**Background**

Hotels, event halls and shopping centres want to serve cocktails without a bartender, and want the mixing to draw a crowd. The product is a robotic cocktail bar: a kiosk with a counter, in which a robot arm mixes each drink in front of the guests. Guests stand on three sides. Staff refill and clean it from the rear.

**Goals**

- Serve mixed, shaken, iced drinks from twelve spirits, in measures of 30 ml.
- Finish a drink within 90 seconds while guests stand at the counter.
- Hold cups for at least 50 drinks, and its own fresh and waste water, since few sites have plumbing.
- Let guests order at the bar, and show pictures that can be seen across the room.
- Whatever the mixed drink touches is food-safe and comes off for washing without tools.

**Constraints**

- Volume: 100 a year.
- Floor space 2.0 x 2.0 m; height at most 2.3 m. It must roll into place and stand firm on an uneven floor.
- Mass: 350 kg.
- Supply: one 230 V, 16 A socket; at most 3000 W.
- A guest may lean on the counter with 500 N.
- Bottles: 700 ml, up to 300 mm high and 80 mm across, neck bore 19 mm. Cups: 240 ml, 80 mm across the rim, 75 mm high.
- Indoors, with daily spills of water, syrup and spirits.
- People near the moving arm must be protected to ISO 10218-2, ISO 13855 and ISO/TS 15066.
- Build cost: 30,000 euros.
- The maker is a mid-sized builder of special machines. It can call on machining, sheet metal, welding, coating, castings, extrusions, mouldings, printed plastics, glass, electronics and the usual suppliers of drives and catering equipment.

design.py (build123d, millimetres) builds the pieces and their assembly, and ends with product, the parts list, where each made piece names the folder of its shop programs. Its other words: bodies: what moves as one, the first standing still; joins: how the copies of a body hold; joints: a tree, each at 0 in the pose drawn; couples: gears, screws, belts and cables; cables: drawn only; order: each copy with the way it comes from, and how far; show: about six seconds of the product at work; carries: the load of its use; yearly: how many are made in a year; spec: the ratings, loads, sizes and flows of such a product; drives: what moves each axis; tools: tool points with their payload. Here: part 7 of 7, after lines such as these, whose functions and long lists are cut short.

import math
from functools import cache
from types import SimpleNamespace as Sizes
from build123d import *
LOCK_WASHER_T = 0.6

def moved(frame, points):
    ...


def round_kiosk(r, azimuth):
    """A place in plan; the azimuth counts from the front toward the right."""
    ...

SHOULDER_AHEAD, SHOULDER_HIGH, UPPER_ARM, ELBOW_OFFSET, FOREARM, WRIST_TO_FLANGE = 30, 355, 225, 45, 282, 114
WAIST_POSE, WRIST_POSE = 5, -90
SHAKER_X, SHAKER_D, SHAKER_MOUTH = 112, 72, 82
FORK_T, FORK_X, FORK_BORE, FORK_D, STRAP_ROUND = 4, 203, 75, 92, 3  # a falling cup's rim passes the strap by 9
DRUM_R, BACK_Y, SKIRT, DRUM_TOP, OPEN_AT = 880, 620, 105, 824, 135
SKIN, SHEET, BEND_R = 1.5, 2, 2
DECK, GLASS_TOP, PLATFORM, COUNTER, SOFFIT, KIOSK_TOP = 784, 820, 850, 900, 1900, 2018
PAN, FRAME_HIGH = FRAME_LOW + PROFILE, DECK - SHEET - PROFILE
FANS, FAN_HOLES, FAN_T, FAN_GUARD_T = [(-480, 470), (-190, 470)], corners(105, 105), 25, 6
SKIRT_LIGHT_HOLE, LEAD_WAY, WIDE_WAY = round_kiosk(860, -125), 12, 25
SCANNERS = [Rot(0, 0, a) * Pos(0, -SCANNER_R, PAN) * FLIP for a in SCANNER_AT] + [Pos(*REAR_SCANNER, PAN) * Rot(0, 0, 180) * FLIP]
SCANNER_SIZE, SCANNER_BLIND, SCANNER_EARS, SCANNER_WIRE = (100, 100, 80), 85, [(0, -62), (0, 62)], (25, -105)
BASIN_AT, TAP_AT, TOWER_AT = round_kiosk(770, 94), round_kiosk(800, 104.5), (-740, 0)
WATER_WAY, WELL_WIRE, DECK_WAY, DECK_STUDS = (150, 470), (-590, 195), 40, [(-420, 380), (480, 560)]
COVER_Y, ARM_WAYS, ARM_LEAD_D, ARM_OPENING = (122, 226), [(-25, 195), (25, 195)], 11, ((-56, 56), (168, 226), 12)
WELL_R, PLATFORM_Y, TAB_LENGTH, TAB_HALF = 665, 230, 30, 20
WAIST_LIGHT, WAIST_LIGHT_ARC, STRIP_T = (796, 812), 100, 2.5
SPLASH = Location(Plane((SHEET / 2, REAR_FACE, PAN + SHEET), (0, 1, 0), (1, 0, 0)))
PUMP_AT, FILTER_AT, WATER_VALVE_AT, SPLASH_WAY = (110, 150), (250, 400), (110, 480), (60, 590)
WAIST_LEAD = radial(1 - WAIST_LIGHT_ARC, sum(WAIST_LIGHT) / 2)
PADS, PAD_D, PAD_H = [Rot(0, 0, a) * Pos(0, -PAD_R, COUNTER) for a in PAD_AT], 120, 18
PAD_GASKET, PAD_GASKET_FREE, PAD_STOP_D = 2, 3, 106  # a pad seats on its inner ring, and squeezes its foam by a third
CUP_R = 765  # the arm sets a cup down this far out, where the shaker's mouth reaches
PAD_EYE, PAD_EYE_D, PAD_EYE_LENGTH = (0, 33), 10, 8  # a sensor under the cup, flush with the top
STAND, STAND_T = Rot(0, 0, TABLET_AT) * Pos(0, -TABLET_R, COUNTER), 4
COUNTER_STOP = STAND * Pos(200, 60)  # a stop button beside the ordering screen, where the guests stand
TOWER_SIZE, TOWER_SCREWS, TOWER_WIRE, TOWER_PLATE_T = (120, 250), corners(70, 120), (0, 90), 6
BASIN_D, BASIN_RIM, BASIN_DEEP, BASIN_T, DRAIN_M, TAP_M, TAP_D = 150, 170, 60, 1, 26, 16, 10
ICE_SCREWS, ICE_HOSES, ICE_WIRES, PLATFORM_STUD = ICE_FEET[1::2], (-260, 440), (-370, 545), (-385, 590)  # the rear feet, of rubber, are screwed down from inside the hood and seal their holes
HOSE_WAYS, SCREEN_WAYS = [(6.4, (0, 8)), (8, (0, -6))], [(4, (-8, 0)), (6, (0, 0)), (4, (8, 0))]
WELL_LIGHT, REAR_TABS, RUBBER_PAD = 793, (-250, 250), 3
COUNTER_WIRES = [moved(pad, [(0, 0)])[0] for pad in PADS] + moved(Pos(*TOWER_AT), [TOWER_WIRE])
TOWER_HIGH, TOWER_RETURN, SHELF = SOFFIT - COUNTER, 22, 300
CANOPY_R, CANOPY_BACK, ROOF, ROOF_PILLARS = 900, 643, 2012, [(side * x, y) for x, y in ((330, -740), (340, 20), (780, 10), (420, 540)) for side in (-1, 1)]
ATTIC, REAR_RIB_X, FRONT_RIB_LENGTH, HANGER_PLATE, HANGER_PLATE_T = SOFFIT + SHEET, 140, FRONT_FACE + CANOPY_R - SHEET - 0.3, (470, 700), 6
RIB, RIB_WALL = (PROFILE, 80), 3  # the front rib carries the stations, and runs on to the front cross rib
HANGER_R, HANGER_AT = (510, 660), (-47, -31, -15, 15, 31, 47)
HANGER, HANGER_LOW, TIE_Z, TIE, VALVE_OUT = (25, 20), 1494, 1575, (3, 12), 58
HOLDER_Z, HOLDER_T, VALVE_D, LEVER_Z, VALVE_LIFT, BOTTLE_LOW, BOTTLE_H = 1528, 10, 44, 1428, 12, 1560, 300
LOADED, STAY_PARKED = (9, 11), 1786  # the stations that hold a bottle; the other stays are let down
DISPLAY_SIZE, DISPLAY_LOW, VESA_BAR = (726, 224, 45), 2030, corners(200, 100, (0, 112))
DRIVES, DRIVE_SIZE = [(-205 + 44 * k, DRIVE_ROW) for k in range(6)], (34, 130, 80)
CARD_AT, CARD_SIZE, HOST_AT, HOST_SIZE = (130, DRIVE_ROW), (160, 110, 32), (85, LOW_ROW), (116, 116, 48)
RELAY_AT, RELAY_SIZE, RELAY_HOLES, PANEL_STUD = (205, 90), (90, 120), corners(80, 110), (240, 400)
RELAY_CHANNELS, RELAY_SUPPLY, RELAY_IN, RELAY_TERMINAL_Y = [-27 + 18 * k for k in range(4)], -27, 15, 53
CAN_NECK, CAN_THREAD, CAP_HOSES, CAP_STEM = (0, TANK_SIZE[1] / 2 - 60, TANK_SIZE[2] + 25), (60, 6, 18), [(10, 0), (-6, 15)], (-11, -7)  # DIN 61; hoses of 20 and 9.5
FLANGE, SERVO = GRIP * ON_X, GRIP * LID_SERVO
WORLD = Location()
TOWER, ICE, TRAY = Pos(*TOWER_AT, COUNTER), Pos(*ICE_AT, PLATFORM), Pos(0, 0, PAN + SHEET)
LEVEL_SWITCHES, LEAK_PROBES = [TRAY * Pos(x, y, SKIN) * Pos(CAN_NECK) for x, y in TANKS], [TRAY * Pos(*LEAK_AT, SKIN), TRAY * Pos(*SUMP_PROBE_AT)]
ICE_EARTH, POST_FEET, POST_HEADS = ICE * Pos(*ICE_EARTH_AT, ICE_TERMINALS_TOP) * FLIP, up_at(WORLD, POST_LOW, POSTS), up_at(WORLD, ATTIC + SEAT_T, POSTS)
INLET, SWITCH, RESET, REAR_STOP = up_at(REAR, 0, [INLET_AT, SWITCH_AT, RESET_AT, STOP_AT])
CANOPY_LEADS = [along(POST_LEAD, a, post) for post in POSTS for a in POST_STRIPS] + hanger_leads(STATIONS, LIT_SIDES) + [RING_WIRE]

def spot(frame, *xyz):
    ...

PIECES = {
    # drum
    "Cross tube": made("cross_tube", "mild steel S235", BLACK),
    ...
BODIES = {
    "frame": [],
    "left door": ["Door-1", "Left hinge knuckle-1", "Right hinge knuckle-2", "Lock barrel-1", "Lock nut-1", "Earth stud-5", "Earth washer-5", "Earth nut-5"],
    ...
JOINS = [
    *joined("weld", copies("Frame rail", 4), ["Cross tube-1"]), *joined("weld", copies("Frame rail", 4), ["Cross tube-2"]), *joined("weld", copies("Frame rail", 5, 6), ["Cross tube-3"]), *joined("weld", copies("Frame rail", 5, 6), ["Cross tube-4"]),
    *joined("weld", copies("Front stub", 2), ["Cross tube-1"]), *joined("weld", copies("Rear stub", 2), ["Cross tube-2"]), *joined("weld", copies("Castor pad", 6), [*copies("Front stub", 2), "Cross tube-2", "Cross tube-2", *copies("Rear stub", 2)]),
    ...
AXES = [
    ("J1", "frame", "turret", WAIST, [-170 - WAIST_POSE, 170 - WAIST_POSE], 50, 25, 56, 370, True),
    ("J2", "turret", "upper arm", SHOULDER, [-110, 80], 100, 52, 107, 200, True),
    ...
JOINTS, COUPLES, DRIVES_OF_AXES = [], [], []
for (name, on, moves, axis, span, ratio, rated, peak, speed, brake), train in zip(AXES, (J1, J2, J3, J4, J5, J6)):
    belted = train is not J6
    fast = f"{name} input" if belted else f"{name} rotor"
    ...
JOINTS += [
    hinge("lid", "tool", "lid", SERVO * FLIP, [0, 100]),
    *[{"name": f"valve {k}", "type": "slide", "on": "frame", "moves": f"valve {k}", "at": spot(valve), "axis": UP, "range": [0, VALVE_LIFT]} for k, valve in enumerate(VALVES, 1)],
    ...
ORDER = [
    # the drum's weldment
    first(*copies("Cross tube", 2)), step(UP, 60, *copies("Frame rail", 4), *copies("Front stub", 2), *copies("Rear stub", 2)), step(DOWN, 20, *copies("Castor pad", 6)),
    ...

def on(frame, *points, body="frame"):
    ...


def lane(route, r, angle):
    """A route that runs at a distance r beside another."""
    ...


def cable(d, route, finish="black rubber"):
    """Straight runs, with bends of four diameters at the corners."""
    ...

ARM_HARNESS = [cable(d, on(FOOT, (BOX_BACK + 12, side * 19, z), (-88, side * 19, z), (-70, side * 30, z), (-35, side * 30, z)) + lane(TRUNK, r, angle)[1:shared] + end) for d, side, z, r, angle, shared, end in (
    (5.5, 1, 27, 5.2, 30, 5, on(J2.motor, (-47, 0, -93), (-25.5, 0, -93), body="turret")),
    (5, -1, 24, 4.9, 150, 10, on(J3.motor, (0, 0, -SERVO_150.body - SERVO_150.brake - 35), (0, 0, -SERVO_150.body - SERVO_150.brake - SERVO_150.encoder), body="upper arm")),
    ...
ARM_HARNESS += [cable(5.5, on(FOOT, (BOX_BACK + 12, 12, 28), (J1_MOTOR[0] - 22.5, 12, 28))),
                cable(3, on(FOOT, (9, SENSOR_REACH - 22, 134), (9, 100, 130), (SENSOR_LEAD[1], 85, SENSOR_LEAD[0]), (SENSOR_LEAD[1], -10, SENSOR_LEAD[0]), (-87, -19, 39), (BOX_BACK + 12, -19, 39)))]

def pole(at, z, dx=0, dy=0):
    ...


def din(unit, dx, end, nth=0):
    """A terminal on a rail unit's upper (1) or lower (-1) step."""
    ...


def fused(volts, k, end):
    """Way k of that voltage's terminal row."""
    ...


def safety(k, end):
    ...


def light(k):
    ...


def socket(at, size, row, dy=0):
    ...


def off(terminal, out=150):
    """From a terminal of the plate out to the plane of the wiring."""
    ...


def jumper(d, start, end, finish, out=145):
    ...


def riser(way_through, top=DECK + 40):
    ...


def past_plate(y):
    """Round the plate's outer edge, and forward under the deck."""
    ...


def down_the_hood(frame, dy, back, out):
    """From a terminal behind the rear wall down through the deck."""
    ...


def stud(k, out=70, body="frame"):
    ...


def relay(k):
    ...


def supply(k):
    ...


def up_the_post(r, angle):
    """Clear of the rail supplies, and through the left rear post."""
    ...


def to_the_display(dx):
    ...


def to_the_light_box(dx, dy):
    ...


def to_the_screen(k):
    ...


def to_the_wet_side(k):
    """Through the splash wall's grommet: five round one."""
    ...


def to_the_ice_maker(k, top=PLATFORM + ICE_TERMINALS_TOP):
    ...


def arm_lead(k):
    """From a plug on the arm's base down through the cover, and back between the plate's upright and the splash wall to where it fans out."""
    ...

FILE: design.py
def in_attic(x, y):
    """From a strip's upper end, up through the soffit and over the ribs to the light controller."""
    return on(WORLD, (x, y, SOFFIT - 6), (x, y, OVER_RIBS)) + to_the_light_box(x / 14, -10)


FAN_OUTS, UNDER_PAD_EYE = [(-70, 520, 600), (-70, 520, 630)], PAD_GASKET + PAD_H - PAD_EYE_LENGTH - 1
MAINS, LOW, SIGNAL, STOP = "grey rubber", "black rubber", "dark grey rubber", "yellow rubber"  # sheathed cables of two cores or more
OVER_RIBS = ATTIC + RIB[1] + 14
EARTH, PAIR = "green plastic", ("red plastic", "black plastic")  # single cores
DRAIN_END, WATER = (*BASIN_AT, COUNTER - BASIN_DEEP + BASIN_T - 28), "clear"
ICE_IN, MELT = moved(Pos(*ICE_HOSES), [at for _, at in HOSE_WAYS])
FRESH, WASTE, MELT_END = [moved(LEVEL_SWITCHES[can], CAP_HOSES)[hose] for can, hose in ((0, 1), (1, 0), (1, 1))]
# Rails: 230 V 16 A from the inlet by main switch and RCBO, in 1.5 mm2; behind the C10 breakers in 1 mm2. Breaker 1 feeds the drives' supply through two contactors in series, breaker 2 the other two supplies, breaker 3 the ice maker.
#   Each low-voltage rail has a terminal row, in which each load has its own fuse and return.
#   48 V 21 A, 42 A for 5 s, in 4 mm2: five servo drives and the stepper drive take 17 A at their ratings; the chopper takes what the axes give back.
#   24 V 10 A (8.5 used): motion card, safety relay, motion monitor, the drives' logic, five brakes, relay board, pump, valve, cup dropper, fans, scanners, sensors, display.
#   12 V 30 A (25 used), in 6 mm2: computer, ordering screen, the canopy's light controller (15 A, in 2.5 mm2) and the drum's (7 A), which fuse each strip and pad.
#   No mains goes up the posts. Deck, electrical plate, counter and each door have an earth stud and wire; the three supplies and the ice maker each have a core of 1.5 mm2 from the earth terminals.
# J1 to J5: one drive each, with encoder input and brake output; J6: the stepper drive. All six encoders are absolute. One lead a motor carries phases, encoder and brake, by the two plugs on the base, where the encoders share their supply.
#   The drives are set to a lasting current, and one for 2 s: J1 and J2 6 and 12 A (their peak torques take 10), in 1 mm2; J3 4.5 and 10 A (8.4), in 0.75 mm2; these three have the poles of 20 A, which bear the motors' own peak of 18.
#   J4 and J5 1.5 and 4.5 A, J6 1.5 A, in 0.35 mm2 on poles of 5 A. The right plug carries J1, J2 and J4; the left J3, J5, J6, the lid servo and the cup sensor. Each has one lead, which fans out to plugs at the drives.
# The motion card gives the drives their pulses and the lid servo its 6 V and PWM, and works the relay board: pump, rinse valve, cup dropper, and the ice maker's dispense contact.
#   It reads the cup sensor, the three pad sensors, both level switches and both leak probes: it serves only onto a free pad, pours only over a cup, and cuts the pump and takes no order when a can is empty or full or a probe is wet.
#   The pump runs only to rinse or to top up the ice maker, for 20 s (1 l) at most.
# The bar is open, and pads and screen lie in the arm's sweep: so the arm works slowly and gently among guests. Two stop buttons, the scanners' fields and the motion monitor each have a two-channel input of the safety relay.
#   Slow field: all round, to 2700 from the axis (ISO 13855: 874 of reach, 0.38 s at 1600 mm/s, and 1166 for a plane 86 high). Once it has been entered the drink goes on, but the monitor, which reads all six encoders,
#     holds the tool to 250 mm/s over the counter and 500 inside it, and the drives hold J1 and J2 to their rated torques and J3 to 30 N m, which lifts a valve: the arm bears on the counter with under 140 N (ISO/TS 15066, hand). The moves of one drink then take 35 s.
#   Stop: by a stop button, by the rear scanner's second field (600 deep, where staff work), by the monitor, or by a drive that runs into its torque limit. Staff press a stop button before they change a bottle.
#     It tells the card and makes all six drives ramp down at once; 0.3 s later the relay takes away their torque (STO) and the 24 V of brakes and relay board. The drives' logic stays alive. A stop button also drops both contactors.
#   Nothing lifts by itself, since somebody on the counter is out of the scan plane. After switching on and after every stop, staff look over the bar, press the reset button and leave the rear field within 10 s;
#     the contactors' mirror contacts are read back first. The arm then runs slow. Full speed, for a show behind ropes, needs a reset after which the slow field too is clear within 10 s, and ends when that is entered.
CABLES = ARM_HARNESS + [
    # mains and earth
    cable(8, on(INLET, (0, -4, -36), (0, -4, -80)) + on(SWITCH, (0, -8, -80), (0, -8, -47)), MAINS), cable(8, down_the_hood(SWITCH, 10, 47, 100) + off(din("rcbo", 0, 1), 181)[::-1], MAINS),
    cable(3.5, down_the_hood(INLET, 4, 36, 62) + stud(1, 92)[::-1], EARTH), cable(3.5, stud(1) + stud(0, 110)[::-1], EARTH), cable(3.5, stud(3, 160) + stud(0, 110)[::-1], EARTH),
    *[cable(3.5, stud(k, 60, door) + on(WORLD, slack) + stud(to, 110)[::-1], EARTH) for k, door, slack, to in ((4, "left door", (-550, 520, 250), 0), (5, "right door", (550, 500, 520), 2))],
    *[jumper(8, din("rcbo", 11 * k - 11, -1), din("breaker", 0, 1, k), MAINS) for k in range(3)],
    jumper(7, din("breaker", 0, -1), din("contactor", -10, 1), MAINS, 155), jumper(7, din("contactor", -10, -1), din("contactor", -10, 1, 1), MAINS), jumper(7, din("contactor", -10, -1, 1), supply(0), MAINS),
    jumper(7, din("breaker", 0, -1, 1), din("supply24", -20, -1), MAINS, 165), jumper(7, din("supply24", -8, -1), din("supply12", -15, -1), MAINS), jumper(3.5, (*PANEL_STUD, 14), din("earth", 20, 1), EARTH),
    *[jumper(3.5, din("earth", 7 * k - 20, -1), end, EARTH, 152 + 4 * k) for k, end in enumerate((supply(1), din("supply24", 20, -1), din("supply12", 20, -1)))],
    cable(7, off(din("breaker", 0, -1, 2), 176) + to_the_ice_maker(0), MAINS),
    cable(3.5, off(din("earth", 6, 1), 190) + to_the_ice_maker(2, PLATFORM + 18) + on(ICE_EARTH, (-4, 0, LOCK_WASHER_T + 1.75)), EARTH),
    # 48 V
    jumper(10, supply(3), fused(48, 0, -1), LOW), jumper(7, fused(48, 7, -1), din("chopper", 0, -1), LOW, 165),
    *[jumper(7, fused(48, 1 + k, 1), socket(at, DRIVE_SIZE, -1), LOW, 140 + 7 * k) for k, at in enumerate(DRIVES)],
    # 24 V
    jumper(7, din("supply24", 0, 1), fused(24, 0, 1), LOW, 155), jumper(4, fused(24, 1, 1), socket(CARD_AT, CARD_SIZE, -1, -6), LOW), jumper(6, fused(24, 2, 1), safety(0, -1), LOW), jumper(4, fused(24, 3, 1), din("monitor", 0, -1), LOW, 152),
    jumper(6, safety(5, -1), pole(RELAY_AT, 18, RELAY_SUPPLY, -RELAY_TERMINAL_Y), LOW, 160), cable(5, off(fused(24, 4, -1), 190) + up_the_post(8, 0) + to_the_display(-6), LOW),
    *[cable(1.6, lane(off(fused(24, 5 + k, -1), 171) + on(WORLD, (x + 90, y + 38, 260), (x + 90, y + 38, PAN + 20), (x + 60, y + 38, PAN + 20)), 2, 180 * n), core) for k, (x, y) in enumerate(FANS) for n, core in enumerate(PAIR)],
    # 12 V
    *[jumper(5.2, din("supply12", 8 * n, 1), fused(12, n, 1), core, 170) for n, core in enumerate(PAIR)], jumper(5, fused(12, 2, -1), socket(HOST_AT, HOST_SIZE, 1, 6), LOW),
    cable(4, off(fused(12, 3, -1), 150) + to_the_screen(0), LOW), cable(8.5, off(fused(12, 5, -1), 160) + up_the_post(7, 125) + to_the_light_box(-50, 15), LOW), jumper(7, fused(12, 6, 1), din("lights", -20, 1), LOW),
    # stop circuit
    cable(5, down_the_hood(REAR_STOP, 0, 47, 92) + off(safety(0, 1), 140)[::-1], STOP), cable(4, down_the_hood(RESET, 0, 47, 92) + off(safety(1, 1), 150)[::-1], STOP),
    cable(5, off(safety(2, 1), 145) + past_plate(-350) + on(STAND, (30, 70, -220), (30, 70, -88)) + on(COUNTER_STOP, (0, 0, -88), (0, 0, -47)), STOP),
    *[cable(5, off(safety(k, 1), 175) + detour + on(scanner, (*SCANNER_WIRE, -90), (*SCANNER_WIRE, 28), (SCANNER_WIRE[0], -SCANNER_SIZE[1] / 2, 28)), STOP)
      for k, (scanner, detour) in enumerate(zip(SCANNERS, (past_plate(-100), past_plate(-350), past_plate(-350), on(WORLD, (-95, 500, 300)))), 3)],
    *[jumper(5, safety(2 + k, -1), din("contactor", 12, -1, k), STOP) for k in range(2)], jumper(4, safety(6, -1), socket(CARD_AT, CARD_SIZE, -1), STOP, 150), jumper(4, safety(7, -1), din("monitor", 15, -1), STOP, 135),
    jumper(6, safety(7, 1), socket(DRIVES[-1], DRIVE_SIZE, 0, 8), STOP),  # logic supply, quick stop, torque limit, STO and the brakes' 24 V, looped from drive to drive
    *[jumper(6, socket(here, DRIVE_SIZE, 0, 2), socket(before, DRIVE_SIZE, 0, 8), STOP, 112) for before, here in zip(DRIVES, DRIVES[1:])],
    *[jumper(4, socket(at, DRIVE_SIZE, 1, -7), din("monitor", 7 * k - 17.5, 1), STOP, 190 + 4 * k) for k, at in enumerate(DRIVES)],  # the encoders, repeated
    # signals
    *[jumper(4, socket(CARD_AT, CARD_SIZE, 0), socket(at, DRIVE_SIZE, 0, -7), SIGNAL, 115 + 4 * k) for k, at in enumerate(DRIVES)],
    jumper(4, socket(HOST_AT, HOST_SIZE, 0), socket(CARD_AT, CARD_SIZE, -1, 6), SIGNAL, 165), jumper(4, socket(CARD_AT, CARD_SIZE, 1), pole(RELAY_AT, 18, RELAY_IN, -RELAY_TERMINAL_Y), SIGNAL, 170),
    cable(6, off(socket(HOST_AT, HOST_SIZE, -1, -6), 175) + up_the_post(8, 270) + to_the_display(6), SIGNAL), cable(4, off(socket(HOST_AT, HOST_SIZE, -1, 6), 180) + up_the_post(8, 210) + to_the_light_box(-30, 15), SIGNAL),
    cable(6, off(socket(HOST_AT, HOST_SIZE, 1, -6), 155) + to_the_screen(1), SIGNAL), cable(4, off(socket(HOST_AT, HOST_SIZE, 0, 7), 160) + to_the_screen(2), SIGNAL),
    *[cable(2, off(socket(CARD_AT, CARD_SIZE, 1, 7), 140) + past_plate(-350) + on(pad, (2, 0, -220), (2, 0, UNDER_PAD_EYE), (*PAD_EYE, UNDER_PAD_EYE)), SIGNAL) for pad in PADS],
    *[cable(3, off(socket(CARD_AT, CARD_SIZE, 1, -7), 160) + to_the_wet_side(k) + on(switch, (*CAP_STEM, 130), (*CAP_STEM, 3)), SIGNAL) for k, switch in enumerate(LEVEL_SWITCHES, 2)],
    *[cable(3, off(socket(CARD_AT, CARD_SIZE, 1, -7), 160) + to_the_wet_side(k) + on(probe, *detour, (0, 0, 50), (0, 0, 10)), SIGNAL)
      for k, (probe, detour) in enumerate(zip(LEAK_PROBES, ([(20, 36, 530), (20, 36, 110)], [(-60, 200, 550), (-60, 150, 150)])), 4)],
    # to the arm's plugs
    *[cable(ARM_LEAD_D, arm_lead(k)) for k in range(2)],
    *[cable(d, on(WORLD, FAN_OUTS[k]) + off(terminal, 160)[::-1]) for k, d, terminal in [
        *[(k, d, socket(at, DRIVE_SIZE, 1, 5)) for k, d, at in zip((1, 1, 0, 1, 0, 0), (5.5, 5.5, 5, 4, 4, 4), DRIVES)], (0, 4, socket(CARD_AT, CARD_SIZE, 1))]],
    # the relay board's loads
    *[cable(4, off(relay(k), 190) + to_the_wet_side(k) + on(SPLASH, (*at, 110), (*at, top))) for k, at, top in ((0, PUMP_AT, 68), (1, WATER_VALVE_AT, 62))],
    cable(4, off(relay(2), 150) + past_plate(180) + riser(COUNTER_WIRES[-1], COUNTER + SHELF + 30) + on(TOWER, (0, 74, SHELF + 30))),
    cable(4, off(relay(3), 185) + to_the_ice_maker(1), SIGNAL),
    # lights: 12 V and data
    *[cable(2.5, in_attic(*lead)) for lead in CANOPY_LEADS],
    cable(4, off(din("lights", 30, 1), 150) + up_the_post(9, 55) + to_the_light_box(-65, 0), SIGNAL),
    *[cable(3, light(k) + past_plate(-350) + on(pad, (-2, 0, -220), (-2, 0, 5))) for k, pad in enumerate(PADS)],
    cable(3, light(3) + on(WORLD, (*SKIRT_LIGHT_HOLE, 260), (*SKIRT_LIGHT_HOLE, SKIRT + 26), (*round_kiosk(DRUM_R - SKIN - STRIP_T, -125), SKIRT + 26))),
    cable(3, light(4) + past_plate(180) + riser((TOWER_AT[0], TOWER_WIRE[1] + 12), 804) + on(WAIST_LEAD, (0, 0, DRUM_R - 60), (0, 0, DRUM_R))),
    *[cable(3, light(k) + past_plate(240) + riser((WELL_WIRE[0] + dx, WELL_WIRE[1]), WELL_LIGHT + 6) + on(WORLD, (*end, WELL_LIGHT + 6)))
      for k, dx, end in ((5, -2, round_kiosk(WELL_R - STRIP_T, -107)), (6, 2, (-580, PLATFORM_Y - STRIP_T)))],
    # water: fresh tank, pump, filter, valve, tap; basin and melt water fall to the waste tank. The ice maker branches off at a push-in tee behind the filter, which is not drawn
    cable(9.5, on(WORLD, (*FRESH, 180), (*FRESH, 620), (100, 575, 620)) + on(SPLASH, (PUMP_AT[0] + 130, PUMP_AT[1] + 66, 80), (PUMP_AT[0] + 90, PUMP_AT[1] + 66, 38), (PUMP_AT[0] + 52, PUMP_AT[1] + 66, 38)), WATER),
    cable(9.5, on(SPLASH, (PUMP_AT[0] - 52, PUMP_AT[1] + 66, 38), (18, PUMP_AT[1] + 66, 38), (18, 68, 38), (FILTER_AT[0], 68, 33), (FILTER_AT[0], FILTER_AT[1] - 125, 33)), WATER),
    cable(9.5, on(SPLASH, (FILTER_AT[0], FILTER_AT[1] + 125, 33), (FILTER_AT[0], 580, 33), (WATER_VALVE_AT[0], 580, 16), (WATER_VALVE_AT[0], WATER_VALVE_AT[1] + 36, 16)), WATER),
    cable(9.5, on(SPLASH, (WATER_VALVE_AT[0], WATER_VALVE_AT[1] - 36, 16), (WATER_VALVE_AT[0], 400, 16), (WATER_VALVE_AT[0], 400, 100), (WATER_VALVE_AT[0], 500, 100)) + on(WORLD, (620, 400, 652)) + riser(TAP_AT, COUNTER - 24), WATER),
    cable(6.4, on(SPLASH, (FILTER_AT[0], FILTER_AT[1] + 125, 33), (FILTER_AT[0], 560, 33)) + riser((WATER_WAY[0], WATER_WAY[1] + 8), 815) + on(WORLD, (*ICE_IN, 815), (*ICE_IN, PLATFORM + 10)), WATER),
    cable(8, on(WORLD, (*MELT, PLATFORM + 10), (*MELT, 818)) + riser((WATER_WAY[0], WATER_WAY[1] - 6), 806)[::-1] + on(WORLD, (*MELT_END, 640), (*MELT_END, 480)), WATER),
    cable(20, on(WORLD, DRAIN_END, (*BASIN_AT, 690), (680, 420, 660), (*WASTE, 640), (*WASTE, 480)), "grey plastic"),
]


def shaker_at(azimuth, r, z, roll=0, **more):
    """The axes that hold the tool level, with the shaker's axis at r and the flange at height z."""
    x, y = r - SHAKER_X - WRIST_TO_FLANGE - SHOULDER_AHEAD, z - GLASS_TOP - SHOULDER_HIGH
    span, fore = math.hypot(x, y), math.hypot(FOREARM, ELBOW_OFFSET)
    upper = math.atan2(y, x) + math.acos((UPPER_ARM**2 + span**2 - fore**2) / (2 * UPPER_ARM * span))
    j2 = math.degrees(upper) - 90
    j3 = math.degrees(math.atan2(y - UPPER_ARM * math.sin(upper), x - UPPER_ARM * math.cos(upper)) - math.atan2(ELBOW_OFFSET, FOREARM)) - j2
    return {"J1": azimuth - WAIST_POSE, "J2": round(j2, 2), "J3": round(j3, 2), "J4": 0, "J5": round(-WRIST_POSE - j2 - j3, 2), "J6": roll, **more}


def tipped(angle):
    """The shaker rolled by this angle, with its lip over the middle cup."""
    aside = SHAKER_MOUTH * math.sin(math.radians(angle)) + 15 * math.cos(math.radians(angle))
    return shaker_at(round(math.degrees(aside / POUR_R), 2), POUR_R, 1100, angle)


def paced(*moves):
    """Each move runs from rest to rest, and takes as long as its slowest axis needs within its speed and acceleration."""
    steps, now = [], dict.fromkeys(SPEEDS, 0)
    for move in moves:
        turns = {joint: abs(move[joint] - now[joint]) for joint in SPEEDS if joint in move}
        seconds = max(max(1.6 * turn / SPEEDS[joint], math.sqrt(6 * turn / ACCELERATIONS[joint])) for joint, turn in turns.items())
        steps.append({"move": move, "seconds": math.ceil(20 * seconds) / 20})
        now.update(move)
    return steps


LID_SPEED = 300
SPEEDS = {**{drive["joint"]: drive["speed"] for drive in DRIVES_OF_AXES}, "lid": LID_SPEED}
ACCELERATIONS = {joint: 1200 if joint in ("J1", "J2", "J3") else 3000 for joint in SPEEDS}  # deg/s2, inside the reducers' peak torques at full reach
POURS, DOSE_R, DOSE_Z, POUR_R = f"valve {LOADED[0]}", HANGER_R[1] + VALVE_OUT, LEVER_Z - SHAKER_MOUTH - 0.3, CUP_R - 10
DOSE_LIFT = VALVE_LIFT - 2  # the valve's last 2 are left for the canopy's sag and the arm's error
ICE_AZIMUTH, ICE_R, DROP_R, RINSE_R = -138.5, 491, -TOWER_AT[0] - FORK_X + SHAKER_X, 735
SHOW = [{"light": True, "seconds": 0.1}] + paced(
    shaker_at(-15, DOSE_R, DOSE_Z - 110, lid=100), shaker_at(-15, DOSE_R, DOSE_Z - 30), shaker_at(-15, DOSE_R, DOSE_Z),  # under the valve
    shaker_at(-15, DOSE_R, DOSE_Z + DOSE_LIFT, **{POURS: DOSE_LIFT}), shaker_at(-15, DOSE_R, DOSE_Z, **{POURS: 0}), shaker_at(-15, DOSE_R, DOSE_Z - 110),  # one measure
    shaker_at(-60, 480, 1100), *[shaker_at(-90, r, 1110) for r in (480, DROP_R, 480)],  # the fork under the cup dropper
    shaker_at(-105, ICE_R - 90, 1030), *[shaker_at(ICE_AZIMUTH, ICE_R - back, 1030) for back in (90, 0, 90)],  # ice
    shaker_at(-105, ICE_R - 90, 1030), shaker_at(-60, 480, 1100, lid=0),
    *[shaker_at(0, 570, 1180 + 20 * swing, 20 * swing, J4=35 * swing) for swing in (1, -1, 1, -1)],  # shake
    {**tipped(0), "lid": 100}, tipped(45), tipped(90), tipped(115), tipped(145), shaker_at(0, 520, 1200),  # pour: its shoulder drains from 139 on
    shaker_at(96.5, 560, 1030), shaker_at(96.5, RINSE_R, 1015), shaker_at(96.5, RINSE_R, 1020, 145), shaker_at(96.5, RINSE_R, 1015), shaker_at(96.5, 560, 1030),  # take rinse water, and tip it into the basin
    shaker_at(0, 560, 1150, lid=0), dict.fromkeys([axis[0] for axis in AXES], 0))

product = {
    "name": "Robotic cocktail bar",
    "yearly": 100,
    "pieces": PIECES,
    "bodies": BODIES,
    "joins": JOINS,
    "joints": JOINTS,
    "couples": COUPLES,
    "drives": DRIVES_OF_AXES + [{"joint": "lid", "by": ["Lid servo-1", "Lid servo horn-1"], "rated": 0.65, "peak": 2, "speed": LID_SPEED}],
    "tools": [{"on": "J6 reducer output-1", "at": spot(FLANGE), "payload_kg": 1.5}],  # tool and drink come to 1.4
    "carries": [{"on": ["Counter top-1"], "newtons": 500}],  # guests lean on it
    "cables": CABLES,
    "order": ORDER,
    "show": SHOW,
    "spec": {"size": [2 * CANOPY_R, CANOPY_R + CANOPY_BACK, DISPLAY_LOW + DISPLAY_SIZE[1]], "grams": 350000, "volts": 230, "watts": 3000},
}
